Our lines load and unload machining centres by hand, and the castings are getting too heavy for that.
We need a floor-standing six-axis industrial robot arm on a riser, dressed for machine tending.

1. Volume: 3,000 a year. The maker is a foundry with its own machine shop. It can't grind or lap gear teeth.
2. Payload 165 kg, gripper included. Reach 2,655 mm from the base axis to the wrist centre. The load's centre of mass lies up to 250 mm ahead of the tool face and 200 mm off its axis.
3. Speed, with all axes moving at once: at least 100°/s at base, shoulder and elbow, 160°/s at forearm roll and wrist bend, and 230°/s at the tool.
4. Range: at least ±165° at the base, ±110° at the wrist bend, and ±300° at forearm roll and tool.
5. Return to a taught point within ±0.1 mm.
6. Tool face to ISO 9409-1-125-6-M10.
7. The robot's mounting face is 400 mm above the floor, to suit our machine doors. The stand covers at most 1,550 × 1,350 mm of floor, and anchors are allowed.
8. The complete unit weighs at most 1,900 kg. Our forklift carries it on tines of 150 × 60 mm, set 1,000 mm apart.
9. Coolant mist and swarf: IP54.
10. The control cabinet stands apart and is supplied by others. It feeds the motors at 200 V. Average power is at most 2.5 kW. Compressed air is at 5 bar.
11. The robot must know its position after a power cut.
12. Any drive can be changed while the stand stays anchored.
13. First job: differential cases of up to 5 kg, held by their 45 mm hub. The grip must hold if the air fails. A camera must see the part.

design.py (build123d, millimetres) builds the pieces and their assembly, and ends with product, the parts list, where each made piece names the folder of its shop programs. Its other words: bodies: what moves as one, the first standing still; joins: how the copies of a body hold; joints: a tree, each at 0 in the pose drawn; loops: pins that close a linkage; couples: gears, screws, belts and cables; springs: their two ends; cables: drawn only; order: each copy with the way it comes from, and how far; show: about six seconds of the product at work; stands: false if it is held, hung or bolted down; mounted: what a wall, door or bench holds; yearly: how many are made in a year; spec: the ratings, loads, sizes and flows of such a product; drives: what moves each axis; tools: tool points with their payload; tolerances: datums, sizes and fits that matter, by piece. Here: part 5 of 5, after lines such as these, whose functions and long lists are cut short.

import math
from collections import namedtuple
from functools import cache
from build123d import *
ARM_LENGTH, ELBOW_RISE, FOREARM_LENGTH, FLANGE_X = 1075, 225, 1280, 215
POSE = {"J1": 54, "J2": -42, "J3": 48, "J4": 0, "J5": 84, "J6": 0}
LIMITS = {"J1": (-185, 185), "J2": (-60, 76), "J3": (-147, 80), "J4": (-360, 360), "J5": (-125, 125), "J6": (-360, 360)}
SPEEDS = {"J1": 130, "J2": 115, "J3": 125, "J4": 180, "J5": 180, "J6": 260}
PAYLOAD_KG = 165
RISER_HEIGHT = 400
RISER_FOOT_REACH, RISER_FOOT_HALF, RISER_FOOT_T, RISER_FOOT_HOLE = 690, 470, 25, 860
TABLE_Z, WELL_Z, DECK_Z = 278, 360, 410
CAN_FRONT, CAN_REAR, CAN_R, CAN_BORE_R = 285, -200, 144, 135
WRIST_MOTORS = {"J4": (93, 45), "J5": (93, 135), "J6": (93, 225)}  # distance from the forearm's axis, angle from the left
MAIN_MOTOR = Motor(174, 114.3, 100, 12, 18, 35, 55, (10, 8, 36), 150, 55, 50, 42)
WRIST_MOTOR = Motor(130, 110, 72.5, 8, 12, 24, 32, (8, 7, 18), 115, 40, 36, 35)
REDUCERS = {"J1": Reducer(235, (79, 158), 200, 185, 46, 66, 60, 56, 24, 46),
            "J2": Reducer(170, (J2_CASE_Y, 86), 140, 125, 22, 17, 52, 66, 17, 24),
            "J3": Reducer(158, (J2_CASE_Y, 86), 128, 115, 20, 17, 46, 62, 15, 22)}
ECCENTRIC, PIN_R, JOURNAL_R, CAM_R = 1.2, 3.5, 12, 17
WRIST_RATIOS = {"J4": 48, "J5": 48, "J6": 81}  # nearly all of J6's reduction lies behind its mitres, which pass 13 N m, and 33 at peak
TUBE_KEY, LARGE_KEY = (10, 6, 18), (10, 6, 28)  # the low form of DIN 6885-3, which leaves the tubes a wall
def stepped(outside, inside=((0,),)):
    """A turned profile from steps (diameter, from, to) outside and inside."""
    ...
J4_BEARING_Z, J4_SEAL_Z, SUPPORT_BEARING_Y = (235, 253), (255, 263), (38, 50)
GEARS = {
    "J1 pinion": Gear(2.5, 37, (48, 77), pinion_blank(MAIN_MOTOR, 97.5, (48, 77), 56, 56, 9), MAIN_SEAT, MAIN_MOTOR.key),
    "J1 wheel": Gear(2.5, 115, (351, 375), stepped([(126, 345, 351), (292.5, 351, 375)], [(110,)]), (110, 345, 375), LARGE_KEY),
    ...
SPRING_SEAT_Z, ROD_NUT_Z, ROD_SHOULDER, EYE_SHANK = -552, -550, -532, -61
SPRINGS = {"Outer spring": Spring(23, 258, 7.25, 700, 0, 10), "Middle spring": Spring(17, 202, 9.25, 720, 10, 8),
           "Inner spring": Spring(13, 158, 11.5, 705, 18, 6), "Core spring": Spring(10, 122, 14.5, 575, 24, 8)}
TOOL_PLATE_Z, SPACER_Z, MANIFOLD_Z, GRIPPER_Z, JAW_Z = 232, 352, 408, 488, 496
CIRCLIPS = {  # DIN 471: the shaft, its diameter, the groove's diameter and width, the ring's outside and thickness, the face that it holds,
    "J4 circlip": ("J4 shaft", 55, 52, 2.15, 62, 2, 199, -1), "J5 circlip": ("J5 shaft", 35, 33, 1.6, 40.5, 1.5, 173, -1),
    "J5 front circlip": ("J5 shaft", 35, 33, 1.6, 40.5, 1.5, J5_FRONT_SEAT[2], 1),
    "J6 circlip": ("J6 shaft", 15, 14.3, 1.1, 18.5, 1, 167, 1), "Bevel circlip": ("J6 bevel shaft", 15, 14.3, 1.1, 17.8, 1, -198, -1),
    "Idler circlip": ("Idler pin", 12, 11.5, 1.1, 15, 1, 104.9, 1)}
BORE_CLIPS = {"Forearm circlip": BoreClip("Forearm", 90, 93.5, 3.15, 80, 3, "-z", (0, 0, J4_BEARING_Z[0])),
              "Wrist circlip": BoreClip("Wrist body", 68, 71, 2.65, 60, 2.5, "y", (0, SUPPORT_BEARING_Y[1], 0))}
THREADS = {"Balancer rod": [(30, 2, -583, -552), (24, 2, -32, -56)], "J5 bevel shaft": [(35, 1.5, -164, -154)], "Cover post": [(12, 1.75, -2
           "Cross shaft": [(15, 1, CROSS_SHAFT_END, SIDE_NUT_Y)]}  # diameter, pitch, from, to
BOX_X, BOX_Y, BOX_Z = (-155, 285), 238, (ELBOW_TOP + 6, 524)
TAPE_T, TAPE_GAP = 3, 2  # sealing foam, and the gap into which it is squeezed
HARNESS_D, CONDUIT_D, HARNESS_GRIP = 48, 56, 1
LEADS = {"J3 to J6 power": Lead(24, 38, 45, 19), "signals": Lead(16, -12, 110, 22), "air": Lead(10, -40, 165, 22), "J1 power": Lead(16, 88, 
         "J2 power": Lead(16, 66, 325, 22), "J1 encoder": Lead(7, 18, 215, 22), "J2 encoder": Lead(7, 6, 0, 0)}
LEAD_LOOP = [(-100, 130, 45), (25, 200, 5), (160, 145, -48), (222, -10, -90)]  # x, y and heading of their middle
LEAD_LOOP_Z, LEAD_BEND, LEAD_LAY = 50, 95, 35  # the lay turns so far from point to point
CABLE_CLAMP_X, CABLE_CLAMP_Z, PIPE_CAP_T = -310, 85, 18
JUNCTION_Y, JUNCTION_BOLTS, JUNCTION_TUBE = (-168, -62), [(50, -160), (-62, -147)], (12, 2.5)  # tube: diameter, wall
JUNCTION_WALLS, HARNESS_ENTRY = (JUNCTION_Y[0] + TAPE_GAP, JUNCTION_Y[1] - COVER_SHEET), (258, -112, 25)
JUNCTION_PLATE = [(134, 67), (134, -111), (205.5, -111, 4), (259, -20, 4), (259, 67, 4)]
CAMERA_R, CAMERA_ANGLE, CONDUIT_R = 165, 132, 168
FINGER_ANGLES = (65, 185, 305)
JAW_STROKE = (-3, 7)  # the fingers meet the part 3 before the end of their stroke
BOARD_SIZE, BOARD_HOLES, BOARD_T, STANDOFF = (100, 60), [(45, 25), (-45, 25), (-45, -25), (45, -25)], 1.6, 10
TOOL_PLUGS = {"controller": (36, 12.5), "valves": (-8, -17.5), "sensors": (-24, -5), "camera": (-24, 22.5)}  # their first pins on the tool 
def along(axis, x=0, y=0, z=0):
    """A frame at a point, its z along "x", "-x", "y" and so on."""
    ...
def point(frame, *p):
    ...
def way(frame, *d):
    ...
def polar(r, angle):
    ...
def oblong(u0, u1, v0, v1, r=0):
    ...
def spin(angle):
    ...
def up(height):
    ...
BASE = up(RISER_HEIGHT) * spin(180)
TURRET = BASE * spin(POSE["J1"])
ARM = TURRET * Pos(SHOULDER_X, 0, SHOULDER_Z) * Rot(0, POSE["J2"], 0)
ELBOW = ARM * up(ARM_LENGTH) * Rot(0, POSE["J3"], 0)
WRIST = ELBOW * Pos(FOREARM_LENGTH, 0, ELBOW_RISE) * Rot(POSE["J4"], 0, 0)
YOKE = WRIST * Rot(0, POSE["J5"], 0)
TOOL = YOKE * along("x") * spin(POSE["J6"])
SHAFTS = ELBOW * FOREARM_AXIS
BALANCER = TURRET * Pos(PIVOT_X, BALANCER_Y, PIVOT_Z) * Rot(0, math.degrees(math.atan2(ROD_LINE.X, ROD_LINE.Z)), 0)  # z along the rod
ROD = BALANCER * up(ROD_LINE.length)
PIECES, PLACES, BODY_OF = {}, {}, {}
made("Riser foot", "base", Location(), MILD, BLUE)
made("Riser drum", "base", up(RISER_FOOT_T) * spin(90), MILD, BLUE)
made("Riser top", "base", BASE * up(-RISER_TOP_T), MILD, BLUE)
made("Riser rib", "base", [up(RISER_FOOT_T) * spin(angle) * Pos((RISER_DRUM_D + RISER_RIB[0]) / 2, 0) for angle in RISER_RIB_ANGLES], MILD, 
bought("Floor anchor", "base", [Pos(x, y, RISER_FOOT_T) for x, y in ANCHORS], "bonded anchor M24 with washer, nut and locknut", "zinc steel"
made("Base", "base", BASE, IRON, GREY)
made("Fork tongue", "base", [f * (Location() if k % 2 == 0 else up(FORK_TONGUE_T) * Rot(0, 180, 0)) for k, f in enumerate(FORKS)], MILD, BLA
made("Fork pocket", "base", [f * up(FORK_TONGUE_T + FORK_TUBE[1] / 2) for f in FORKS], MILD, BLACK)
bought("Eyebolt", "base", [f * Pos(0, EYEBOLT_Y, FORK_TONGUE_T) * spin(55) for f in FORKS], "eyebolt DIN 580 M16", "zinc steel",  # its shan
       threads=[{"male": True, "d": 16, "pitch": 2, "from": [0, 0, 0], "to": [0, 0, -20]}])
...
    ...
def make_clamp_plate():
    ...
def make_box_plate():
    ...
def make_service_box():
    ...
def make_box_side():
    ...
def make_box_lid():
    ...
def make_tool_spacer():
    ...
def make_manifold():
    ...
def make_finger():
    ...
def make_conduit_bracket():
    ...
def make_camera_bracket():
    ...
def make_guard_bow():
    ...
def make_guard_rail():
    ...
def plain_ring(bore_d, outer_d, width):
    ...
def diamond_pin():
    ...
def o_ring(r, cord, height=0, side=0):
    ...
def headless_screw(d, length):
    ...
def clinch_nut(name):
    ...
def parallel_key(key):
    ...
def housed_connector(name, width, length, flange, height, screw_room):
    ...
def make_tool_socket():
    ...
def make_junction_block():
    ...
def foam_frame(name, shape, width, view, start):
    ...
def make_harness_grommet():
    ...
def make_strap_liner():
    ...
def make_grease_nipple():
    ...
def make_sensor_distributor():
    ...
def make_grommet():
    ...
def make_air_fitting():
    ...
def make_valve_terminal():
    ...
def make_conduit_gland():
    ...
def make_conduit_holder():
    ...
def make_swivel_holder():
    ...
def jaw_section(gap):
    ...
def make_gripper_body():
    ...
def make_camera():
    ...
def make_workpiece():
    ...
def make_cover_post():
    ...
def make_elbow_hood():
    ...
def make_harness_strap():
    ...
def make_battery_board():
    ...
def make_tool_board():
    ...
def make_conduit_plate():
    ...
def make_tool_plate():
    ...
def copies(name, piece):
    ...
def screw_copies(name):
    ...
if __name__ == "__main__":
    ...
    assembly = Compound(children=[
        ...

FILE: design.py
        *copies("Tube key", parallel_key(TUBE_KEY)),  # Tube key
        *copies("Large key", parallel_key(LARGE_KEY)),  # Large key
        *copies("Cover post", make_cover_post()),  # Cover post
        *copies("Shoulder hood", make_shoulder_hood()),  # Shoulder hood
        *copies("Shoulder plate", make_shoulder_plate()),  # Shoulder plate
        *copies("Hood stay", make_hood_stay()),  # Hood stay
        *copies("Elbow hood", make_elbow_hood()),  # Elbow hood
        *copies("Elbow back", make_elbow_back()),  # Elbow back
        *copies("Elbow cheek", make_elbow_cheek()),  # Elbow cheek
        *copies("Junction hood", make_junction_hood()),  # Junction hood
        *copies("Junction back", make_junction_back()),  # Junction back
        *copies("Junction plate", make_junction_plate()),  # Junction plate
        *copies("Junction gasket", foam_frame("Junction gasket", JUNCTION_PLATE, 5, "xz", JUNCTION_Y[0])),  # Junction gasket
        *copies("Harness grommet", make_harness_grommet()),  # Harness grommet
        *copies("Turret bracket", make_turret_bracket()),  # Turret bracket
        *copies("Elbow bracket", make_elbow_bracket()),  # Elbow bracket
        *copies("Arm plate", make_arm_plate()),  # Arm plate
        *copies("Clamp plate", make_clamp_plate()),  # Clamp plate
        *copies("Harness strap", make_harness_strap()),  # Harness strap
        *copies("Strap liner", make_strap_liner()),  # Strap liner
        *copies("Elbow connector", housed_connector("Elbow connector", 43, 60, 4, 34, 10)),  # Elbow connector
        *copies("Junction spacer", make_junction_spacer()),  # Junction spacer
        *copies("Junction block", make_junction_block()),  # Junction block
        *copies("Tool socket", make_tool_socket()),  # Tool socket
        *copies("Box plate", make_box_plate()),  # Box plate
        *copies("Service box", make_service_box()),  # Service box
        *copies("Box side", make_box_side()),  # Box side
        *copies("Box lid", make_box_lid()),  # Box lid
        *copies("Lid gasket", foam_frame("Lid gasket", oblong(*BOX_X, -BOX_Y, BOX_Y, 3), 20, "xy", -TAPE_T)),  # Lid gasket
        *copies("Blanking plug", round_piece("Blanking plug", stepped([(50, -5, 0), (56, 0, 2)]))),  # Blanking plug
        *copies("Grommet", make_grommet()),  # Grommet
        *copies("Valve terminal", make_valve_terminal()),  # Valve terminal
        *copies("Battery board", make_battery_board()),  # Battery board
        *copies("Tool board", make_tool_board()),  # Tool board
        *copies("Standoff", plain_ring(3, 4.2, STANDOFF)),  # Standoff
        *copies("Conduit gland", make_conduit_gland()),  # Conduit gland
        *copies("Conduit holder", make_conduit_holder()),  # Conduit holder
        *copies("Swivel holder", make_swivel_holder()),  # Swivel holder
        *copies("Conduit plate", make_conduit_plate()),  # Conduit plate
        *copies("Tool plate", make_tool_plate()),  # Tool plate
        *copies("Tool spacer", make_tool_spacer()),  # Tool spacer
        *copies("Manifold", make_manifold()),  # Manifold
        *copies("Port O-ring", o_ring(sum(PORT_RING) / 2, PORT_RING[1])),  # Port O-ring
        *copies("Air fitting", make_air_fitting()),  # Air fitting
        *copies("Sensor distributor", make_sensor_distributor()),  # Sensor distributor
        *copies("Gripper body", make_gripper_body()),  # Gripper body
        *copies("Gripper jaw", flat_piece("Gripper jaw", jaw_section(0), 40, "yz", 24)),  # Gripper jaw
        *copies("Finger", make_finger()),  # Finger
        *copies("Workpiece", make_workpiece()),  # Workpiece
        *copies("Conduit bracket", make_conduit_bracket()),  # Conduit bracket
        *copies("Camera bracket", make_camera_bracket()),  # Camera bracket
        *copies("Guard bow", make_guard_bow()),  # Guard bow
        *copies("Guard rail", make_guard_rail()),  # Guard rail
        *copies("Camera", make_camera()),  # Camera
        *copies("Base washer", plain_ring(*BASE_WASHER)),  # Base washer
        *screw_copies("Base bolt"),  # Base bolt
        *screw_copies("Fork screw"),  # Fork screw
        *screw_copies("Panel screw"),  # Panel screw
        *screw_copies("Connector screw"),  # Connector screw
        *screw_copies("Battery screw"),  # Battery screw
        *screw_copies("Earth screw"),  # Earth screw
        *copies("Earth nut", clinch_nut("Earth nut")),  # Earth nut
        *screw_copies("Board screw"),  # Board screw
        *screw_copies("Cable clamp screw"),  # Cable clamp screw
        *screw_copies("Pipe cap screw"),  # Pipe cap screw
        *screw_copies("J1 carrier screw"),  # J1 carrier screw
        *screw_copies("J1 case screw"),  # J1 case screw
        *screw_copies("J1 motor screw"),  # J1 motor screw
        *screw_copies("J2 motor screw"),  # J2 motor screw
        *screw_copies("J3 motor screw"),  # J3 motor screw
        *screw_copies("Wrist motor screw"),  # Wrist motor screw
        *screw_copies("J1 pinion screw"),  # J1 pinion screw
        *screw_copies("J2 pinion screw"),  # J2 pinion screw
        *screw_copies("J3 pinion screw"),  # J3 pinion screw
        *screw_copies("J4 pinion screw"),  # J4 pinion screw
        *screw_copies("J5 pinion screw"),  # J5 pinion screw
        *screw_copies("J6 pinion screw"),  # J6 pinion screw
        *screw_copies("J2 case screw"),  # J2 case screw
        *screw_copies("J2 output screw"),  # J2 output screw
        *screw_copies("J3 case screw"),  # J3 case screw
        *screw_copies("J3 output screw"),  # J3 output screw
        *screw_copies("Support screw"),  # Support screw
        *copies("Support dowel", plain_ring(0, 16, 35)),  # Support dowel
        *screw_copies("Outer pivot screw"),  # Outer pivot screw
        *screw_copies("Inner pivot screw"),  # Inner pivot screw
        *screw_copies("Rod pin screw"),  # Rod pin screw
        *screw_copies("Balancer screw"),  # Balancer screw
        *screw_copies("Balancer cover screw"),  # Balancer cover screw
        *screw_copies("Forearm screw"),  # Forearm screw
        *copies("Forearm dowel", plain_ring(0, *DOWELS["Forearm dowel"])),  # Forearm dowel
        *screw_copies("J4 case screw"),  # J4 case screw
        *screw_copies("J4 output screw"),  # J4 output screw
        *copies("J4 dowel", diamond_pin()),  # J4 dowel
        *screw_copies("J5 output screw"),  # J5 output screw
        *copies("J5 dowel", diamond_pin()),  # J5 dowel
        *screw_copies("J5 case screw"),  # J5 case screw
        *screw_copies("Cap screw"),  # Cap screw
        *screw_copies("Cartridge screw"),  # Cartridge screw
        *screw_copies("Side cover screw"),  # Side cover screw
        *screw_copies("J6 case screw"),  # J6 case screw
        *screw_copies("Flange screw"),  # Flange screw
        *screw_copies("Tool screw"),  # Tool screw
        *copies("Tool dowel", plain_ring(0, 10, 20)),  # Tool dowel
        *screw_copies("Spacer screw"),  # Spacer screw
        *screw_copies("Manifold screw"),  # Manifold screw
        *screw_copies("Gripper screw"),  # Gripper screw
        *screw_copies("Distributor screw"),  # Distributor screw
        *screw_copies("Finger screw"),  # Finger screw
        *screw_copies("Conduit bracket screw"),  # Conduit bracket screw
        *screw_copies("Camera bracket screw"),  # Camera bracket screw
        *screw_copies("Camera screw"),  # Camera screw
        *screw_copies("Conduit end screw"),  # Conduit end screw
        *screw_copies("Gland screw"),  # Gland screw
        *screw_copies("Holder screw"),  # Holder screw
        *screw_copies("Conduit plate screw"),  # Conduit plate screw
        *screw_copies("Box screw"),  # Box screw
        *screw_copies("Lid screw"),  # Lid screw
        *copies("Lid nut", clinch_nut("Lid nut")),  # Lid nut
        *screw_copies("Lid side screw"),  # Lid side screw
        *copies("Lid side nut", clinch_nut("Lid side nut")),  # Lid side nut
        *screw_copies("Hood screw"),  # Hood screw
        *copies("Hood nut", clinch_nut("Hood nut")),  # Hood nut
        *screw_copies("Valve screw"),  # Valve screw
        *copies("Valve nut", clinch_nut("Valve nut")),  # Valve nut
        *screw_copies("Shoulder cover screw"),  # Shoulder cover screw
        *screw_copies("Elbow cover screw"),  # Elbow cover screw
        *screw_copies("Stay foot screw"),  # Stay foot screw
        *screw_copies("Stay screw"),  # Stay screw
        *screw_copies("Cheek screw"),  # Cheek screw
        *screw_copies("Junction screw"),  # Junction screw
        *screw_copies("Junction block screw"),  # Junction block screw
        *screw_copies("Elbow connector screw"),  # Elbow connector screw
        *copies("Elbow connector nut", clinch_nut("Elbow connector nut")),  # Elbow connector nut
        *screw_copies("Tool socket screw"),  # Tool socket screw
        *copies("Tool socket nut", clinch_nut("Tool socket nut")),  # Tool socket nut
        *screw_copies("Arm plate screw"),  # Arm plate screw
        *screw_copies("Clamp plate screw"),  # Clamp plate screw
        *screw_copies("Arm strap screw"),  # Arm strap screw
        *screw_copies("Turret strap screw"),  # Turret strap screw
        *copies("Turret strap nut", clinch_nut("Turret strap nut")),  # Turret strap nut
        *screw_copies("Elbow strap screw"),  # Elbow strap screw
        *copies("Elbow strap nut", clinch_nut("Elbow strap nut")),  # Elbow strap nut
        *screw_copies("Turret bracket screw"),  # Turret bracket screw
        *screw_copies("Elbow bracket screw"),  # Elbow bracket screw
        *copies("Drain plug", headless_screw(PLUGS["Drain plug"], PLUG_LENGTH)),  # Drain plug
        *copies("Grease plug", headless_screw(PLUGS["Grease plug"], PLUG_LENGTH)),  # Grease plug
        *copies("Grease nipple", make_grease_nipple()),  # Grease nipple
    ])

# ================================================================ the product
def named(*names):
    """The copies of these pieces; a name with a number stands for itself."""
    return [copy for name in names for copy in ([f"{name}-{k + 1}" for k in range(len(PLACES[name]))] if name in PLACES else [name])]


def xyz(vector):
    return [round(v, 6) for v in vector]


for name, entry in PIECES.items():
    threads = [{"male": False, "d": h.d, "pitch": h.pitch, "from": xyz(h.at.position), "to": xyz(point(h.at, 0, 0, -h.depth))} for h in HOLES.get(name, ()) if h.kind == "tap"]
    threads += [{"male": True, "d": d, "pitch": pitch, "from": [0, 0, start], "to": [0, 0, end]} for d, pitch, start, end in THREADS.get(name, ())]
    if threads:
        entry["threads"] = threads


def hinge(name, on, frame, moves=None, **more):
    return {"name": name, "type": "hinge", "on": on, "moves": moves or name, "at": xyz(frame.position), "axis": xyz(way(frame, 0, 0, 1)), **more}


def couple(follows, drive, ratio, follower, driver, **more):
    return {"follows": follows, "drive": drive, "ratio": ratio, "between": [follower, driver], **more}


AXIS_FRAMES = {"J1": ("base", "turret", TURRET * up(240)), "J2": ("turret", "arm", CASES["J2"][1] * up(100)), "J3": ("arm", "elbow", CASES["J3"][1] * up(100)),
               "J4": ("elbow", "wrist", SHAFTS * up(1003)), "J5": ("wrist", "yoke", J5_AXIS), "J6": ("yoke", "flange", TOOL * up(165))}
JOINTS = [hinge(axis, on, frame, moves, range=[limit - POSE[axis] for limit in LIMITS[axis]]) for axis, (on, moves, frame) in AXIS_FRAMES.items()]
COUPLES, RATIOS = [], {}
for axis, rv in REDUCERS.items():
    # The cranks roll the discs in the pins of the case; the couples name this from the joint back to the motor.
    for disc in ("first disc", "second disc"):
        COUPLES.append(couple(f"{axis} {disc}", axis, -rv.pins if axis == "J3" else rv.pins, f"{axis} reducer {disc}-1", f"{axis} reducer case-1", unit=True))
    for k, frame in enumerate(CRANKS[axis], 1):
        JOINTS.append(hinge(f"{axis} crank {k}", CARRIERS[axis][0], frame * up(60)))
        COUPLES.append(couple(f"{axis} crank {k}", f"{axis} first disc", -1, f"{axis} reducer crank-{k}", f"{axis} reducer first disc-1", unit=True))
    for disc, side in (("first disc", 1), ("second disc", -1)):
        JOINTS.append(hinge(f"{axis} {disc}", f"{axis} crank 1", CRANKS[axis][0] * Pos(side * ECCENTRIC, 0, 99 - 12 * side)))
    JOINTS.append(hinge(f"{axis} rotor", CASES[axis][0], MOTORS[axis]))
    RATIOS[axis] = 1 + rv.pins * rv.planet / rv.sun
RATIOS["J1"] *= GEARS["J1 wheel"].teeth / GEARS["J1 pinion"].teeth
CENTRE_STAGE = REDUCERS["J1"].planet / REDUCERS["J1"].sun
# The wrist's drives are coupled: J4 also turns the J5 and J6 rotors, and J5 the J6 shaft and rotor. A rotor is one shaft in two bearings;
# as a couple has one driver only, each share of its turn is a hinge of its own, which moves a bearing's balls
TURNS_WITH = {"J4": [], "J5": ["J4"], "J6": ["J4", "J5"]}
JOINTS += [hinge("J4 rotor", "elbow", MOTORS["J4"]), hinge("J5 rotor by J4", "elbow", MOTORS["J5"], "J5 front bearing"), hinge("J5 rotor", "J5 front bearing", MOTORS["J5"]),
           hinge("J6 rotor by J5", "elbow", MOTORS["J6"], "J6 rear bearing"), hinge("J6 rotor by J4", "J6 rear bearing", MOTORS["J6"], "J6 front bearing"),
           hinge("J6 rotor", "J6 front bearing", MOTORS["J6"]), hinge("J6 shaft by J5", "wrist", NECK * up(-110), "J6 shaft cage")]
JOINTS += [hinge("centre gear", "base", CENTRE * up(310)), hinge("J4 shaft", "elbow", SHAFTS * up(sum(J4_BEARING_Z) / 2)), hinge("J5 shaft", "wrist", NECK * up(-110)), hinge("J6 shaft", "J6 shaft cage", NECK * up(-110)),
           hinge("J5 input", "wrist", J5_AXIS * up(-90)), hinge("J6 input", "yoke", J6_AXIS * up(160)), hinge("return shaft", "yoke", RETURN * up(60)),
           hinge("idler", "yoke", IDLER * up(98)), hinge("cross shaft", "yoke", CROSS * up(60)),
           hinge("balancer", "turret", BALANCER * along("y")), {**hinge("rod", "balancer", BALANCER * up(270)), "type": "slide"},
           *[{**hinge(jaw, "flange", place * along("x", 44, 0, 474)), "type": "slide", "range": list(JAW_STROKE)} for jaw, place in zip(JAWS, PLACES["Gripper jaw"])]]
# Where a motor rides on the case, its ratio holds the case's own turn besides that of the teeth
COUPLES += [couple("centre gear", "J1 crank 1", CENTRE_STAGE, "Centre gear-1", "J1 reducer crank-1"),
            couple("J1 rotor", "centre gear", RATIOS["J1"] / (REDUCERS["J1"].pins * CENTRE_STAGE), "J1 pinion-1", "J1 wheel-1"),
            *[couple(f"{axis} rotor", f"{axis} crank 1", -RATIOS[axis] / REDUCERS[axis].pins, f"Sun pinion-{k}", f"{axis} reducer crank-1") for k, axis in ((1, "J2"), (2, "J3"))],
            *[couple(body, axis, WRIST_RATIOS[axis], f"{axis} reducer input-1", f"{axis} reducer {output}-1", unit=True)
              for axis, body, output in (("J4", "J4 shaft", "carrier"), ("J5", "J5 input", "case"), ("J6", "J6 input", "carrier"))],
            couple("J5 shaft", "J5 input", -1, "Large mitre gear-1", "Large mitre gear-2"), couple("return shaft", "J6 input", -1, "Small mitre gear-3", "Small mitre gear-4"),
            couple("idler", "return shaft", -1, "Idler gear-1", "Side gear-2"), couple("cross shaft", "idler", -1, "Side gear-1", "Idler gear-1"),
            couple("J6 shaft", "cross shaft", 1, "Small mitre gear-1", "Small mitre gear-2"), couple("J6 shaft by J5", "J5", 1, "Small mitre gear-1", "Small mitre gear-2")]
for axis in WRIST_MOTORS:
    first_stage = GEARS[f"{axis} gear"].teeth / GEARS[f"{axis} pinion"].teeth
    COUPLES.append(couple(f"{axis} rotor", f"{axis} shaft", -first_stage, f"{axis} pinion-1", f"{axis} gear-1"))
    for other in TURNS_WITH[axis]:
        COUPLES.append(couple(f"{axis} rotor by {other}", {"J4": "J4", "J5": "J6 shaft by J5"}[other], -first_stage, f"{axis} pinion-1", f"{axis} gear-1"))
    RATIOS[axis] = first_stage * WRIST_RATIOS[axis]

# At full reach, weight and payload ask 9.3 kN m of J2; the balancer takes 5.4 of them. Its preload leaves the drive 4.2 at most in any pose.
EFFICIENCY, MOTOR_TORQUE = 0.8, {"Main": (30, 85), "Wrist": (12, 30)}  # N m at stall and at peak
DRIVES = [{"joint": axis, "by": [f"{kind} motor stator-{k}", f"{kind} motor rotor-{k}"], "speed": SPEEDS[axis], "brake": True,
           **{word: round(torque * RATIOS[axis] * EFFICIENCY, -1) for word, torque in zip(("rated", "peak"), MOTOR_TORQUE[kind])},
           **({"with": TURNS_WITH[axis][-1]} if TURNS_WITH.get(axis) else {})}  # the J6 motor turns with J4 as well as with J5
          for kind, axes in (("Main", REDUCERS), ("Wrist", WRIST_MOTORS)) for k, axis in enumerate(axes, 1)]
# One piston and its wedge move all three jaws together; each is listed with a third of the force
DRIVES += [{"joint": jaw, "by": ["Gripper body-1", f"Gripper jaw-{k}"], "rated": 830, "peak": 1000, "speed": 50} for k, jaw in enumerate(JAWS, 1)]


def joined(kind, first, second):
    """Joins copy to copy, or several copies to each."""
    first, second = named(first), named(second)
    return [[copy, second[k * len(second) // len(first)], kind] for k, copy in enumerate(first)]


WELDED = [("Riser drum", "Riser foot"), ("Riser top", "Riser drum"), *[("Riser rib", f"Riser {part}") for part in ("foot", "drum", "top")],
          ("Fork pocket", "Fork tongue"), ("Shoulder plate", "Shoulder hood"), ("Elbow back", "Elbow hood"),
          ("Junction back", "Junction hood"), ("Junction spacer", "Junction plate"), ("Box side", "Service box"), ("Guard bow", "Camera bracket"), ("Guard rail", "Guard bow-1"), ("Guard rail", "Guard bow-2")]
PRESSED = [("Cable pipe", "Base"), ("J1 wheel", "Centre gear"), ("Centre bearing inner ring", "Centre gear"), ("Pipe seal", "Turret"), ("Guide bush", "Balancer front"), ("Rod wiper", "Guide bush"),
           ("Pivot bearing outer ring", "Balancer housing"), ("Pivot bearing inner ring", "Pivot pin"), ("Eye bearing outer ring", "Rod eye"), ("Eye bearing inner ring", "Rod pin"),
           ("J4 gear", "J4 shaft"), ("J5 gear", "J5 shaft"), ("J6 gear", "J6 shaft"), ("J4 shaft bearing outer ring", "Forearm"), ("J5 shaft bearing outer ring", "J4 shaft"), ("J6 shaft bearing inner ring", "J6 shaft"),
           ("Thin bearing inner ring-1", "J6 shaft"), ("Thin bearing outer ring-2", "J5 shaft"), ("Thin bearing outer ring-3", "J5 bevel shaft"), ("Needle bearing", "J5 bevel shaft"),
           ("J4 shaft seal", "Forearm"), ("J5 shaft seal", "J4 shaft"), ("J6 shaft seal", "J5 shaft"), ("Bevel seal", "J5 bevel shaft"), ("Neck seal", "Bearing retainer"), ("Large mitre gear-1", "J5 bevel shaft"),
           ("Large mitre gear-2", "J5 reducer input"), ("Small mitre gear-1", "J6 bevel shaft"), ("Small mitre gear-2", "Cross shaft-1"), ("Small mitre gear-3", "Cross shaft-2"),
           ("Small mitre gear-4", "J6 reducer input"), ("Neck bearing inner ring", "J5 bevel shaft"), ("Side gear", "Cross shaft"), ("Idler pin", "Wrist yoke"), ("Idler bearing outer ring", "Idler gear"),
           ("Support bearing outer ring", "Wrist body"), ("Wrist seal", "Wrist body"), ("Tool dowel", "Tool flange"),
           ("Forearm dowel", "Elbow housing"), ("J4 dowel", "Wrist body"), ("J5 dowel", "Wrist body"),
           *[(f"Small bearing {side} ring-{k + 1}", f"{seat}-{k // 2 + 1}") for side, seat in (("inner", "Cross shaft"), ("outer", "Cartridge")) for k in range(4)],
           *[(f"Standoff-{k + 1}", ("Connector panel", "Service box")[k // 4]) for k in range(8)], *[(nut, sheet) for nut, (_, sheet) in NUTS.items()], ("Support dowel", "Turret"),
           ("Blanking plug", "Box side"), ("Grommet-1", "Service box"), ("Grommet-2", "Service box"), ("Grommet-3", "Junction plate"),
           ("Harness grommet", "Junction hood")]  # rubber parts hold by a lip behind the sheet
GLUED = [("Stop pad-1", "Turret"), ("Stop pad-2", "Turret"), ("Stop pad-3", "Elbow housing"), ("Neck pad", "Wrist body"), ("Junction gasket", "Junction plate"), ("Lid gasket", "Box lid")]
SNAPPED = [(name, shaft) for name, (shaft, *_) in (CIRCLIPS | BORE_CLIPS).items()]
JOINS = [join for kind, pairs in (("weld", WELDED), ("press", PRESSED), ("glue", GLUED), ("snap", SNAPPED)) for pair in pairs for join in joined(kind, *pair)]


def put(frame, axis, travel, *names):
    """One step for each name, or tuple of names, coming in along an axis of a frame."""
    return [{"put": named(*([name] if isinstance(name, str) else name)), "from": xyz(way(frame * along(axis), 0, 0, 1)), "travel": travel} for name in names]


def fit(travel, *names):
    """Each copy comes in along its own z."""
    steps = []
    for copy in named(*names):
        name, _, number = copy.rpartition("-")
        step = put(PLACES[name][int(number) - 1], "z", travel or SCREWS[name][1] + 2, copy)[0]
        if steps and steps[-1]["put"][0].startswith(name + "-") and math.dist(steps[-1]["from"], step["from"]) < 1e-4:
            steps[-1]["put"].append(copy)
        else:
            steps.append(step)
    return steps


def fasten(*names):
    return fit(0, *names)


def one_by_one(travel, *names):
    return [step for copy in named(*names) for step in fit(travel, copy)]


def round_the_corner(frame, names, *moves):
    """Copies whose way in bends; the moves lead out from their place, along the axes of the frame."""
    return [{"put": named(*names), "path": [xyz(point(frame, *move) - frame.position) for move in moves]}]


def keyed(shaft):
    """A shaft, and its keys laid in."""
    name, _, number = shaft.rpartition("-")
    return [{"put": [shaft]}, *put(PLACES[name][int(number) - 1], "x", 10, tuple(KEYED[shaft]))]


def group(name, first, *steps):
    return [{"group": name, "steps": (first if isinstance(first, list) else [{"put": named(*([first] if isinstance(first, str) else first))}]) + sum(steps, [])}]


def unit(prefix, number=None):
    return tuple(name + (f"-{number}" if number else "") for name in PIECES if name.startswith(prefix + " ") and name not in SCREWS and not name.endswith("O-ring"))


def sealed(prefix, number=1):
    """A motor or reducer, and the O-rings laid in its grooves."""
    rings = [put(PLACES[host][number - 1], "z" if size[3] > 0 else "-z", 80, f"{host} O-ring-{number}") for host, size in O_RINGS.items() if host.startswith(prefix)]
    return sum(rings, [{"put": named(*unit(prefix, "motor" in prefix and number))}])


def motor_group(axis, kind, number, pinion):
    return (group(f"{axis} motor", sealed(f"{kind} motor", number), fit(60, pinion), fasten(f"{axis} pinion screw"))
            + put(MOTORS[axis], "-z", 140, f"@{axis} motor"))


def cartridge_group(k, frame):
    cones, cups = [named(f"Small bearing {side} ring")[2 * k - 2:2 * k] for side in ("inner", "outer")]
    return (group(f"cups {k}", f"Cartridge-{k}", put(frame, "-z", 20, cups[0]), put(frame, "z", 20, cups[1]))
            + group(f"cartridge {k}", f"Cross shaft-{k}", put(frame, "z", 90, cones[0], f"Cone spacer-{k}", f"Setting shim-{k}", f"@cups {k}", cones[1]),
                    put(frame, "-z", 30, f"Small shim-{k + 1}"), keyed(f"Cross shaft-{k}")[1:], put(frame, "-z", 30, f"Small mitre gear-{k + 1}")))


ORDER = sum([
    [{"put": ["Riser foot-1"]}], fit(100, "Riser drum", "Riser rib", "Riser top", "Floor anchor"),
    # J1 is built from the base upward.
    group("cable pipe", "Cable pipe", put(BASE, "-z", 40, "Pipe O-ring", "Pipe bush")),
    group("base", "Base", put(BASE, "z", 60, "@cable pipe"), fit(20, "Drain plug"), round_the_corner(BASE, ["Cable clamp"], (0, 0, 18), (-180, 0, 0)), fasten("Cable clamp screw")),
    put(BASE, "z", 100, "@base"), fit(20, "Base washer"), fasten("Base bolt"),
    *[group(f"fork {k}", f"Fork tongue-{k}", fit(50, f"Fork pocket-{k}")) + put(BASE, "z", 60, f"@fork {k}") for k in range(1, 5)], fasten("Fork screw"), fit(30, "Eyebolt"),
    group("J1 reducer", sealed("J1 reducer")), put(BASE, "z", 260, "@J1 reducer"), fit(170, "J1 carrier screw"),
    group("centre gear", keyed("Centre gear-1"), put(BASE, "z", 60, "J1 wheel", unit("Centre bearing", 2)), put(BASE, "-z", 20, unit("Centre bearing", 1))),
    put(BASE, "z", 150, "@centre gear", "Wave spring", "Turret"), fasten("J1 case screw"),
    group("panel", "Connector panel", fit(10, "Earth nut"), put(PANEL, "z", 15, tuple(named("Standoff")[:4])), fit(20, "Battery board"), fasten(*named("Board screw")[:4]), fit(30, "Base connector", "Air inlet", "Battery case"),
          put(PANEL, "z", 45, "Cell", "Battery lid"), fasten("Connector screw", "Battery screw", "Earth screw")),
    put(PANEL, "z", 60, "@panel"), fasten("Panel screw"),
    fit(20, "Pipe seal", "Pipe cap", "Stop pad-1", "Stop pad-2"), fasten("Pipe cap screw"),
    motor_group("J1", "Main", 1, "J1 pinion"), fasten("J1 motor screw"),
    # J2 and the balancer
    group("J2 reducer", sealed("J2 reducer")), put(TURRET, "y", 80, "@J2 reducer"), fasten("J2 case screw"),
    motor_group("J2", "Main", 2, "Sun pinion-1"), fasten("J2 motor screw"),
    put(TURRET, "y", 200, "Lower arm"), fasten("J2 output screw"),
    group("rod", "Balancer rod", put(ROD, "-z", 60, "Spring seat", "Rod nut")), group("front plate", "Balancer front", fit(120, "Guide bush", "Rod wiper", "Grease nipple-3")),
    group("eye", "Rod eye", put(ROD, "y", 50, unit("Eye bearing")), fit(10, "Eye washer")),
    # The pivots' needle bearings come apart: each inner ring is pressed onto its pin on the bench, and slides into the needles with it.
    *[group(f"pivot {k}", f"Pivot pin-{k}", put(pivot, "-z", 25, f"Pivot bearing inner ring-{k}")) for k, pivot in enumerate(PIVOTS, 1)],
    group("balancer", "Balancer housing", fit(25, "Pivot bearing outer ring"),
          put(ROD, "z", 520, "@rod", "Core spring", "Inner spring", "Middle spring", "Outer spring", "Spring guide", "@front plate"), fasten("Balancer screw"), put(ROD, "z", 40, "@eye"), fit(15, "Eye set screw"), fit(20, "Pivot washer", "Balancer cover"), fasten("Balancer cover screw")),
    # A press closes the springs. The balancer is pinned on with the arm upright, two M12 jack screws in its rear wall pushing the rod out by 4;
    put(ROD, "-z", 70, "@balancer"), fit(100, "Rod pin"), put(PIVOTS[1], "z", 100, "@pivot 2"), fit(100, "Support dowel"),
    put(TURRET, "y", 60, "Balancer support"), fasten("Support screw"), put(PIVOTS[0], "z", 60, "@pivot 1"),
    fasten("Rod pin screw", "Inner pivot screw", "Outer pivot screw"),
    # J3
    group("J3 reducer", sealed("J3 reducer")),
    group("elbow", "Elbow housing", put(ELBOW, "y", 80, "@J3 reducer"), fit(20, "Stop pad-3", "Forearm dowel"), fasten("J3 case screw")), put(ELBOW, "-y", 150, "@elbow"), fasten("J3 output screw"),
    motor_group("J3", "Main", 3, "Sun pinion-2"), fasten("J3 motor screw"),
    # The forearm is built on the bench from the outside in, so that each shaft finds its bearing there.
    group("J4 shaft", "J4 shaft", put(SHAFTS, "x", 10, KEYED["J4 shaft-1"][1])), group("J6 shaft", "J6 shaft", put(SHAFTS, "-z", 80, unit("Thin bearing", 1))),
    group("J4 reducer", sealed("J4 reducer")),
    group("forearm", "Forearm", put(SHAFTS, "-z", 45, "J4 shaft seal", unit("J4 shaft bearing"), "Forearm circlip"), put(SHAFTS, "z", 810, "@J4 shaft"), put(SHAFTS, "x", 10, KEYED["J4 shaft-1"][0]),
          put(SHAFTS, "-z", 60, "J4 gear", "J4 circlip", unit("J5 shaft bearing", 1)), put(SHAFTS, "z", 840, "J5 shaft"), put(SHAFTS, "z", 90, unit("J5 shaft bearing", 2), "J5 front circlip", "J5 shaft seal"),
          put(SHAFTS, "z", 150, "@J4 reducer"), fasten("J4 case screw"), keyed("J5 shaft-1")[1:], put(SHAFTS, "-z", 60, "J5 gear", "J5 circlip"),
          put(SHAFTS, "z", 100, unit("Thin bearing", 2)), put(SHAFTS, "-z", 890, "@J6 shaft"), put(SHAFTS, "-z", 40, "J6 shaft seal", "J6 circlip"),
          keyed("J6 shaft-1")[1:], put(SHAFTS, "-z", 40, "J6 gear", unit("J6 shaft bearing"))),
    put(SHAFTS, "z", 100, "@forearm"), one_by_one(60, "Forearm screw"),
    *[motor_group(axis, "Wrist", k, f"{axis} pinion") for k, axis in enumerate(WRIST_MOTORS, 1)], fasten("Wrist motor screw"), put(SHAFTS, "z", 100, "J6 coupling", "J5 coupling"),
    # wrist
    group("bevels", "J5 bevel shaft", put(NECK, "-z", 130, unit("Neck bearing", 1), "Inner spacer", "Outer spacer", unit("Neck bearing", 2), "Locknut"),
          put(NECK, "z", 50, "Needle bearing", "Large shim-1"), keyed("J5 bevel shaft-1")[1:], put(NECK, "z", 50, "Large mitre gear-1"), put(NECK, "-z", 200, "J6 bevel shaft"),
          put(NECK, "-z", 50, unit("Thin bearing", 3), "Bevel circlip", "Bevel seal"), put(NECK, "z", 30, "Thrust bearing", "Small shim-1"),
          round_the_corner(NECK, KEYED["J6 bevel shaft-1"], (4, 0, 0), (0, 0, 20)), put(NECK, "z", 30, "Small mitre gear-1")),
    group("retainer", "Bearing retainer", put(NECK, "z", 30, "Neck seal"), put(NECK, "-z", 20, "Retainer O-ring")),
    group("wrist body", "Wrist body", put(NECK, "-z", 230, "@bevels", "@retainer"), fit(20, "J4 dowel", "Neck pad"), put(WRIST, "y", 30, unit("Support bearing"), "Wrist circlip", "Wrist seal")),
    put(NECK, "z", 100, "@wrist body"), one_by_one(100, "J4 output screw"), put(YOKE, "x", 220, "Wrist yoke"), fit(50, "J5 dowel"),
    group("J5 drive", sealed("J5 reducer"), put(WRIST, "y", 50, "Large shim-2"), round_the_corner(J5_SPINDLE, KEYED["J5 reducer input-1"], (4.2, 0, 0), (0, 0, 50)), put(WRIST, "y", 50, "Large mitre gear-2")),
    put(WRIST, "-y", 100, "@J5 drive"), fasten("J5 case screw"), one_by_one(40, "J5 output screw"),
    put(WRIST, "-y", 30, "Wrist cap"), fasten("Cap screw"), cartridge_group(1, CROSS), cartridge_group(2, RETURN), put(WRIST, "y", 110, "@cartridge 1", "@cartridge 2"), fasten("Cartridge screw"),
    group("idler", "Idler gear", put(WRIST, "-y", 20, unit("Idler bearing"))), put(WRIST, "y", 50, "Idler pin", "Side gear", "Side locknut", "@idler", "Idler circlip", "Side cover"), fasten("Side cover screw"),
    group("J6 drive", sealed("J6 reducer"), put(YOKE, "-x", 30, "Small shim-4"), keyed("J6 reducer input-1")[1:], put(YOKE, "-x", 30, "Small mitre gear-4")), put(YOKE, "x", 50, "@J6 drive"), one_by_one(60, "J6 case screw"),
    fit(20, "Tool flange"), fasten("Flange screw"), fit(20, "Tool dowel"), fit(10, "Grease plug", "Grease nipple-1", "Grease nipple-2"),
    # harness and covers
    group("turret bracket", "Turret bracket", fit(20, "Turret strap nut"), fit(55, "Strap liner-3", "Harness strap-3"), fasten("Turret strap screw")), put(TURRET, "y", 130, "@turret bracket"), fasten("Turret bracket screw"),
    fit(20, "Arm plate", "Clamp plate"), fasten("Arm plate screw", "Clamp plate screw"),
    group("elbow bracket", "Elbow bracket", fit(20, "Elbow strap nut"), fit(55, "Strap liner-4", "Harness strap-4"), fasten("Elbow strap screw")), put(ELBOW, "x", 90, "@elbow bracket"), fasten("Elbow bracket screw"),
    fit(55, "Strap liner-1", "Strap liner-2", "Harness strap-1", "Harness strap-2"), fasten("Arm strap screw"), fit(30, "Cover post"), put(TURRET, "-x", 20, "Hood stay"), fasten("Stay foot screw"),
    group("shoulder cover", "Shoulder hood", put(TURRET, "-y", 20, "Shoulder plate")), put(TURRET, "-y", 300, "@shoulder cover"), fasten("Shoulder cover screw", "Stay screw"),
    group("elbow cover", "Elbow hood", round_the_corner(ELBOW, ["Hood nut"], (0, 0, -10), (250, 0, 0)), put(ELBOW, "-x", 20, "Elbow back")), put(ELBOW, "-x", 300, "@elbow cover"), put(ELBOW, "-y", 120, "Elbow cheek"), fasten("Elbow cover screw", "Cheek screw"),
    group("junction box", "Junction hood", fit(10, "Tool socket nut"), put(ELBOW, "y", 120, "Junction back"), fit(20, "Harness grommet", "Tool socket"), fasten("Tool socket screw"),
          round_the_corner(ELBOW, ["Junction block"], (10, 0, 0), (0, -110, 0))),
    put(ELBOW, "-y", 100, "@junction box"), fit(110, "Junction block screw"),
    group("junction lid", "Junction plate", put(ELBOW, "y", 20, "Junction spacer", "Junction gasket"), fit(10, "Elbow connector nut"), fit(20, "Elbow connector", "Grommet-3"), fasten("Elbow connector screw")),
    put(ELBOW, "-y", 120, "@junction lid"), fasten("Junction screw"),
    # service box and tooling
    *[group(f"box side {k}", f"Box side-{k}", fit(10, *named("Lid side nut")[2 * k - 2:2 * k])) for k in (1, 2)], group("lid", "Box lid", put(ELBOW, "-z", 10, "Lid gasket")),
    group("service box", "Service box", fit(10, "Valve nut"),
          *[round_the_corner(ELBOW, nuts, (0, 0, -5), (inward, 0, 0), (0, 0, 30)) for nuts, inward in ((named("Lid nut")[:3], 30), (named("Lid nut")[3:], -30))],
          put(ELBOW, "y", 30, "@box side 1"), put(ELBOW, "-y", 30, "@box side 2"), put(ELBOW, "-z", 15, tuple(named("Standoff")[4:])),
          fit(20, "Blanking plug", "Grommet-1", "Grommet-2", "Tool board", "Conduit gland-1"), round_the_corner(ELBOW, ["Valve terminal"], (0, 0, 10), (0, 50, 0), (0, 0, 150)),
          fasten(*named("Board screw")[4:], "Valve screw"), fit(200, "Gland screw")),
    put(ELBOW, "z", 40, "Conduit plate", "Box plate", "@service box"), fasten("Conduit plate screw", "Box screw", "Hood screw"),
    put(ELBOW, "z", 20, "@lid", "Conduit holder", "Swivel holder"), fasten("Lid screw", "Lid side screw", "Holder screw"),
    fit(20, "Tool plate"), fasten("Tool screw"),
    group("conduit end", "Conduit bracket", fit(20, "Conduit gland-2"), fasten("Conduit end screw")),
    group("camera", "Camera bracket", fit(20, "Guard bow"), put(CAMERA, "x", 130, "Guard rail"), fit(160, "Camera"), fasten("Camera screw")),
    put(TOOL, "z", 40, "@conduit end", "@camera"), fasten("Conduit bracket screw", "Camera bracket screw"), fit(30, "Tool spacer"), fasten("Spacer screw"), fit(30, "Manifold"), fasten("Manifold screw"),
    fit(15, "Air fitting", "Port O-ring", "Sensor distributor"), fasten("Distributor screw"), put(TOOL, "z", 30, unit("Gripper")), fasten("Gripper screw"), fit(30, "Finger"), fasten("Finger screw"), fit(40, "Workpiece"),
], [])

# Supply, all from the cabinet, which has the breaker and fuses, through the three base connectors; its two-channel stop circuit cuts the first two rails.
#   200 V three-phase, one amplifier a motor: J1, J2, J3 27 A (80 A peak) on 6 mm2 and 100 A contacts; J4, J5, J6 13 A (40 A peak) on 2.5 mm2 and 40 A contacts.
#     The first connector has the six phase contacts of J1 and J2, the second the twelve of J3 to J6, and the third all those of brakes, encoders and tool.
#   90 V DC, 3 A, brake output: two cores in each motor's power cable.
#   5 V, 2 A, encoder inputs: one screened cable an encoder; 6 V from the four cells through the battery board keeps the counts.
#   24 V, 2 A, tool supply: twelve poles of the tool socket lead to the tool board. They are 24 V and 0 V, the outputs that switch the valves
#     to open and to close, the inputs of the three jaw sensors, and the camera's trigger and two data pairs.
#   Air, 5 bar: inlet, harness, valve terminal, two tubes in the conduit, manifold, gripper.
#   Earth: 16 mm2 to the screw on the panel, which is bonded to the power connectors; a core in each power cable earths the motor and the link that carries it.
# J1 and J2 have cables of their own; those of J3 to J6 run in the grey sleeve to the junction box.
# All are torsion-rated, are laid untwisted at J1 = 0, and have 1.4 m between the base's clamp and the pipe's cap: 135 degrees a metre at the range's ends.
FRAMES = {"base": BASE, "turret": TURRET, "arm": ARM, "elbow": ELBOW, "flange": TOOL}
RUBBER, SLEEVE, AIR_TUBE, EARTH_LEAD = "black rubber", "#8b8987 plastic", "#1f6fe0 plastic", "#7fae1e plastic"


def via(body, spot, heading, frame=None):
    frame = frame or FRAMES[body]
    return [body, xyz(point(frame, *spot)), xyz(way(frame, *heading))]


def port(body, frame, sense=-1):
    """A cable's end on a plug whose z points out; sense 1 where the cable starts there."""
    return [body, xyz(frame.position), xyz(way(frame, 0, 0, sense))]


def cable(d, finish, *through):
    return {"d": d, "finish": finish, "through": list(through)}


def up_the_pipe(name, finish, source, *onward):
    """A lead from the panel's back through the base's clamp, round the loop, and through the J1 pipe and its cap."""
    d, clamp_y, angle, r = LEADS[name]
    frames = [*[Pos(x, y) * spin(heading) * Rot(k * LEAD_LAY, 0, 0) for k, (x, y, heading) in enumerate(LEAD_LOOP, -len(LEAD_LOOP))],
              *[Pos(LEAD_BEND, -LEAD_BEND) * spin(heading) * Pos(0, LEAD_BEND) for heading in (225, 180, 135)],
              *[Pos(0, -LEAD_BEND, LEAD_BEND) * spin(90) * Rot(0, -rise, 0) * up(-LEAD_BEND) for rise in (0, 45, 90)]]
    loop = [via("base", (0, *polar(-r, angle + POSE["J1"] / 2)), (1, 0, 0), BASE * up(LEAD_LOOP_Z) * frame) for frame in frames]
    return cable(d, finish, port("base", source * FLIP, 1), *[via("base", (CABLE_CLAMP_X + side, clamp_y, CABLE_CLAMP_Z), (1, 0, 0)) for side in (-14, 14)],
                 *loop, *[via("turret", (*polar(r, angle), DECK_Z + z), (0, 0, 1)) for z in (0, PIPE_CAP_T + 1)], *onward)


def from_junction(y, z, plug, *between):
    return [via("elbow", (130, y, z), (-1, 0, 0)), *[via("elbow", *p) for p in between], port("elbow", plug)]


def from_conduit(x, y):
    return via("flange", (CONDUIT_R + x, y, 240), (0, 0, 1))


def round_the_column(x, y):
    return [from_conduit(x, y), via("flange", (125 + x, 60 + y, 375 + x), (-1, 0.7, 1)), via("flange", (40, 102 + y, 412 + x / 2), (-1, 0.2, 0))]


def tool_plug(name, sense=-1):
    x, y = TOOL_PLUGS[name]
    return port("elbow", TOOL_BOARD * Pos(x, y - 2.5), sense)


POWER_IN, ARM_POWER_IN, SIGNAL_IN = [p * up(-8) for p in PLACES["Base connector"]]
POWER, ENCODER = [{axis: frame * plug[MAIN_MOTOR if axis in REDUCERS else WRIST_MOTOR] for axis, frame in MOTORS.items()} for plug in (POWER_PLUG, ENCODER_PLUG)]
EARTH = PANEL * Pos(*EARTH_SCREW)
BATTERY_BOARD, TOOL_BOARD = [PLACES[name][0] * up(BOARD_T) for name in BOARDS]
CABLES = [
    *[up_the_pipe(name, finish, source, via("turret", (x, 115, z + 25), (0.2, 1, 0)), via("turret", (x + 8, 255, z), (0, 1, 0)), via("turret", (108, y, to), (1, 0, 0)))
      for name, finish, source, x, y, z, to in (("J3 to J6 power", RUBBER, ARM_POWER_IN, 54, 342, 482, 492), ("signals", RUBBER, SIGNAL_IN, 28, 364, 480, 494),
                                                ("air", AIR_TUBE, PLACES["Air inlet"][0] * up(-12), 36, 347, 455, 476))],
    up_the_pipe("J1 power", RUBBER, POWER_IN * Pos(0, -25), via("turret", (60, -55, 580), (1, -0.2, 0.6)), via("turret", (170, -125, 590), (0, -1, 0.1)), port("turret", POWER["J1"])),
    up_the_pipe("J1 encoder", RUBBER, SIGNAL_IN * Pos(0, -25), via("turret", (20, -60, 620), (1, -0.6, 1)), via("turret", (105, -150, 651), (0, -1, 0)), port("turret", ENCODER["J1"])),
    up_the_pipe("J2 power", RUBBER, POWER_IN * Pos(0, 25), via("turret", (85, -85, 505), (1, -1, 0)), via("turret", (235, -225, 495), (1, -0.6, 0)), port("turret", POWER["J2"])),
    up_the_pipe("J2 encoder", RUBBER, SIGNAL_IN * Pos(0, 25), via("turret", (85, -85, 525), (1, -1, 0)), via("turret", (260, -300, 545), (1, -0.5, 0.3)), port("turret", ENCODER["J2"])),
    cable(HARNESS_D, SLEEVE, via("turret", (100, 351, 490), (1, 0, 0)), via("turret", (157, 351, 490), (1, 0, 0)), via("turret", (300, 415, 600), (0.2, 0.1, 1)),
          via("arm", (12, 379, 150), (0, 0, 1)), via("arm", (12, 379, 262), (0, 0, 1)), via("arm", (68, 322, 456), (0, 0, 1)), via("arm", (68, 322, 695), (0, 0, 1)),
          via("arm", (68, 379, 846), (0, 0, 1)), via("arm", (68, 379, 968), (0, 0, 1)), via("elbow", (70, 540, 65), (0.3, 0.3, 1)), via("elbow", (190, 470, 160), (0.7, -1, 0.4)),
          via("elbow", (246, 302, 199), (0, -1, 0)), via("elbow", (246, 248, 199), (0, -1, 0)), via("elbow", (272, 105, 85), (0.15, -1, -0.8)), via("elbow", (296, -20, 30), (0, -1, -0.1)),
          *[via("elbow", Vector(HARNESS_ENTRY) + Vector(run, run), (-1, -1, 0)) for run in (18, -18)]),
    *[cable(d, finish, via("elbow", (240, -130, z), (-1, -1, 0)), via("elbow", (167, -120, to), (-1, 0.4, 0))) for d, finish, z, to in ((24, RUBBER, 35, 26), (16, RUBBER, 15, 2), (10, AIR_TUBE, 8, -14))],
    cable(8, RUBBER, via("elbow", (167, -105, -32), (1, 0, 0)), port("elbow", EE_SOCKET * up(-8) * FLIP)),
    cable(16, RUBBER, *from_junction(-86, -28, POWER["J3"], ((100, -140, -95), (-0.2, -0.2, -1)), ((45, -145, -165), (-1, 0, 0)))),
    cable(6, RUBBER, *from_junction(-120, -20, ENCODER["J3"], ((92, -185, -75), (-0.4, 0, -1)), ((40, -191, -128), (-1, 0, 0)))),
    *[cable(d, RUBBER, *from_junction(-86 - 34 * row, 26 - 16 * k, plugs[axis], ((100 + 12 * row, -160 - 30 * row, 64 - 14 * k), (-0.1, -0.5, 1)), ((20, -165 - 30 * row, 150 + 20 * k), (-1, 0, 0.4)),
                                      ((-86 - 10 * row, -140 + 30 * k * row, 175 + 20 * k), (0, 1, 0.3))))
      for row, (d, plugs) in enumerate(((13, POWER), (6, ENCODER))) for k, axis in enumerate(("J6", "J5", "J4"))],
    *[cable(d, finish, port("base", plug, 1), via("base", (x, y, -90), (0, 0.1, -1)), via("base", (x - 130, y, RISER_FOOT_T - RISER_HEIGHT + d), (-1, 0, 0)))  # to the cabinet
      for d, finish, plug, x, y in ((22, RUBBER, POWER_IN * up(86), -640, 175), (24, RUBBER, ARM_POWER_IN * up(86), -645, 120), (18, RUBBER, SIGNAL_IN * up(86), -635, 65))],
    cable(10, AIR_TUBE, port("base", PLACES["Air inlet"][0] * up(24), 1), via("base", (-670, 40, 10), (-0.5, 1, 0)), via("base", (-690, 175, 100), (0.1, 0, 1)),  # from the air main
          via("base", (-550, -40, 224), (0.3, -1, 0)), via("base", (-580, -270, -20), (-0.2, 0, -1)), via("base", (-790, -270, RISER_FOOT_T - RISER_HEIGHT + 10), (-1, 0, 0))),
    cable(7, EARTH_LEAD, port("base", EARTH * up(PANEL_T + 6), 1), via("base", (-700, -30, -80), (0, 0, -1)), via("base", (-830, -30, RISER_FOOT_T - RISER_HEIGHT + 7), (-1, 0, 0))),
    *[cable(5, EARTH_LEAD, port("base", EARTH * up(PANEL_T - 10) * FLIP, 1), via("base", (x, 30, 150), (0, 1, 0)), port("base", plug * Pos(0, -48) * FLIP)) for plug, x in ((POWER_IN, -395), (ARM_POWER_IN, -410))],
    cable(3, RUBBER, port("base", BATTERY * Pos(62, 0) * FLIP, 1), port("base", BATTERY_BOARD * along("-x", 49, 0, 14), 1), port("base", BATTERY_BOARD * Pos(36, 0))),
    cable(6, RUBBER, port("base", BATTERY_BOARD, 1), via("base", (-395, -40, 125), (0, 1, 0)), port("base", SIGNAL_IN * Pos(0, -38) * FLIP)),
    cable(3, RUBBER, port("base", BATTERY_BOARD * Pos(-28, 0), 1), via("base", (-382, -50, 135), (0, 1, 0)), port("base", SIGNAL_IN * Pos(0, -46) * FLIP)),
    cable(8, "#b9b6ae plastic", port("elbow", EE_SOCKET * up(48), 1), via("elbow", (315, -190, -60), (0, -0.3, 1)), via("elbow", (250, -200, 373), (0, 0, 1)),
          via("elbow", (170, -90, 460), (-0.5, 1, 0)), tool_plug("controller")),
    cable(8, AIR_TUBE, via("elbow", (162, -122, -45), (0.3, 0, -1)), via("elbow", (180, -168, -76), (0, -1, 0)), via("elbow", (170, -228, 0), (0, 0, 1)), via("elbow", (170, -200, 376), (0, 0, 1)), via("elbow", (90, -190, 400), (-1, 0, -0.3))),
    cable(5, RUBBER, tool_plug("valves", 1), via("elbow", (50, -70, 480), (0, -1, 0)), port("elbow", VALVES * Pos(0, 14, 62))),
    *[cable(7, RUBBER, tool_plug(name, 1), via("elbow", (290, -38, z), (1, 0, 0))) for name, z in (("camera", 455), ("sensors", 440))],
    *[cable(8, AIR_TUBE, via("elbow", (x, -160, 394), (0, 1, 0)), via("elbow", (290, -58, z), (1, 0, 0))) for x, z in ((20, 455), (60, 440))],

    # The conduit has 1040 in its loop ahead of the swivel holder, and draws 100 more from its bow beside the plate; a full turn of J4 or J6 takes 1020.
    cable(CONDUIT_D, "black plastic", *[port("elbow", GLAND * up(z), 1) for z in (0, GLAND_SLEEVE)], via("elbow", (0, 0, HOLDER_RISE), (1, 0, 0), HOLDER),
          via("elbow", (728, -72, 366), (1, -1, 0.2)), via("elbow", (928, -138, 468), (1, 0.3, 0.7)), via("elbow", (0, 0, HOLDER_RISE), (1, 0, 0), SWIVEL),
          via("elbow", (1340, 170, 622), (1, 0.6, 0)), via("elbow", (1460, 240, 564), (1, 0.6, -1.2)),
          via("elbow", (1508, 270, 422), (0, 0, -1)), via("flange", (218, 128, 3), (-0.5, -1, 0.5)),
          *[via("flange", (CONDUIT_R, 0, TOOL_PLATE_Z + z), (0, 0, 1)) for z in (-GLAND_SLEEVE, 14)]),
    *[cable(8, AIR_TUBE, *round_the_column(x, y), port("flange", fitting * along("-x", -24, 0, 19))) for fitting, x, y in zip(AIR_PORTS, (0, 14), (-10, 0))],
    cable(7, RUBBER, *round_the_column(-12, 6), via("flange", (-25, 92, 340), (-0.3, 0, -1)), port("flange", CAMERA * along("-x", CAMERA_R - 26, 0, 40))),
    *[cable(5, RUBBER, from_conduit(x, 12), via("flange", (70, -122 - x, 335 + 3 * x), (-0.3, 0.4, 1), COLUMN), port("flange", DISTRIBUTOR * plug)) for plug, x in zip(DISTRIBUTOR_PLUGS, (0, 10))],
    *[cable(3, RUBBER, via("flange", (x, 28, 19), (0, 1, 0), DISTRIBUTOR), *[via("flange", (*polar(62, a), 419), polar(side, a + 90)) for a in passes], via("flange", (*polar(58, angle), 436), (0, 0, 1)))
      for angle, x, side, passes in zip(FINGER_ANGLES, (2, 14, -12), (1, 1, -1), ((), (70, 115, 160), (0, -35)))],
]

# One jig plate, turned over, guides the reamer in turret and support, so that both dowels go in.
DOWEL_POSITION = 0.03
TOLERANCES = {piece: {"general": "ISO 2768-mK", "datums": [xyz(point(SUPPORT_DOWELS[0], 0, 40, 0)), *[xyz(point(seat, 0, 0, depth)) for seat in SUPPORT_DOWELS]],
                      "features": [{"at": xyz(point(seat, 0, 0, depth)), "size": "H7", "position": DOWEL_POSITION} for seat in SUPPORT_DOWELS]}
              for piece, depth in (("Turret", -8), ("Balancer support", 8))}

product = {
    "name": "Six-axis industrial robot, 165 kg, 2655 mm, with machine-tending dress",
    "yearly": 3000,
    "pieces": PIECES,
    "bodies": {body: [copy for copy in BODY_OF if BODY_OF[copy] == body] for body in ["base", *[joint["moves"] for joint in JOINTS]]},
    "joins": JOINS,
    "joints": JOINTS,
    "couples": COUPLES,
    "loops": [{"between": ["rod", "arm"], "at": xyz(ROD.position), "axis": xyz(way(ARM, 0, 1, 0))}],
    "springs": [{"copy": f"{name}-1", "from": ["rod", xyz(point(ROD, 0, 0, SPRING_SEAT_Z + spring.step))], "to": ["balancer", xyz(point(BALANCER, 0, 0, CAN_FRONT - spring.step))]}
                for name, spring in SPRINGS.items()],
    "drives": DRIVES,
    "tools": [{"on": "Tool flange-1", "at": xyz(point(TOOL, 0, 0, FLANGE_X)), "payload_kg": PAYLOAD_KG}],
    "cables": CABLES,
    "order": ORDER,
    "tolerances": TOLERANCES,
    "show": [{"move": {"J1": -70, "J2": 35, "J3": -45, "J5": 10}, "seconds": 1.2},
             {"move": {"J1": -100, "J2": 70, "J3": -60, "J4": 90, "J5": -55, "J6": -120}, "seconds": 1.4},
             {"move": {"J1": -50, "J2": 40, "J3": -35, "J4": 0, "J5": -5, "J6": 60}, "seconds": 1.2},
             {"move": {"J1": -20, "J2": 75, "J3": -45, "J5": -30, "J6": 100}, "seconds": 1.2},
             *[{"move": dict.fromkeys(JAWS, stroke), "seconds": 0.25} for stroke in (JAW_STROKE[1], 0)],
             {"move": {axis: 0 for axis in POSE}, "seconds": 1.5}],
    "stands": False,
    "mounted": named("Riser foot", "Floor anchor"),
    # 1090 kg for the robot; riser, fork pockets, motor covers, service box and tooling are estimated at 560 kg.
    "spec": {"grams": 1650000, "volts": 200, "watts": 2500, "ip": 54, "mates": [["Tool flange-1", "PCD 125"]]},
}
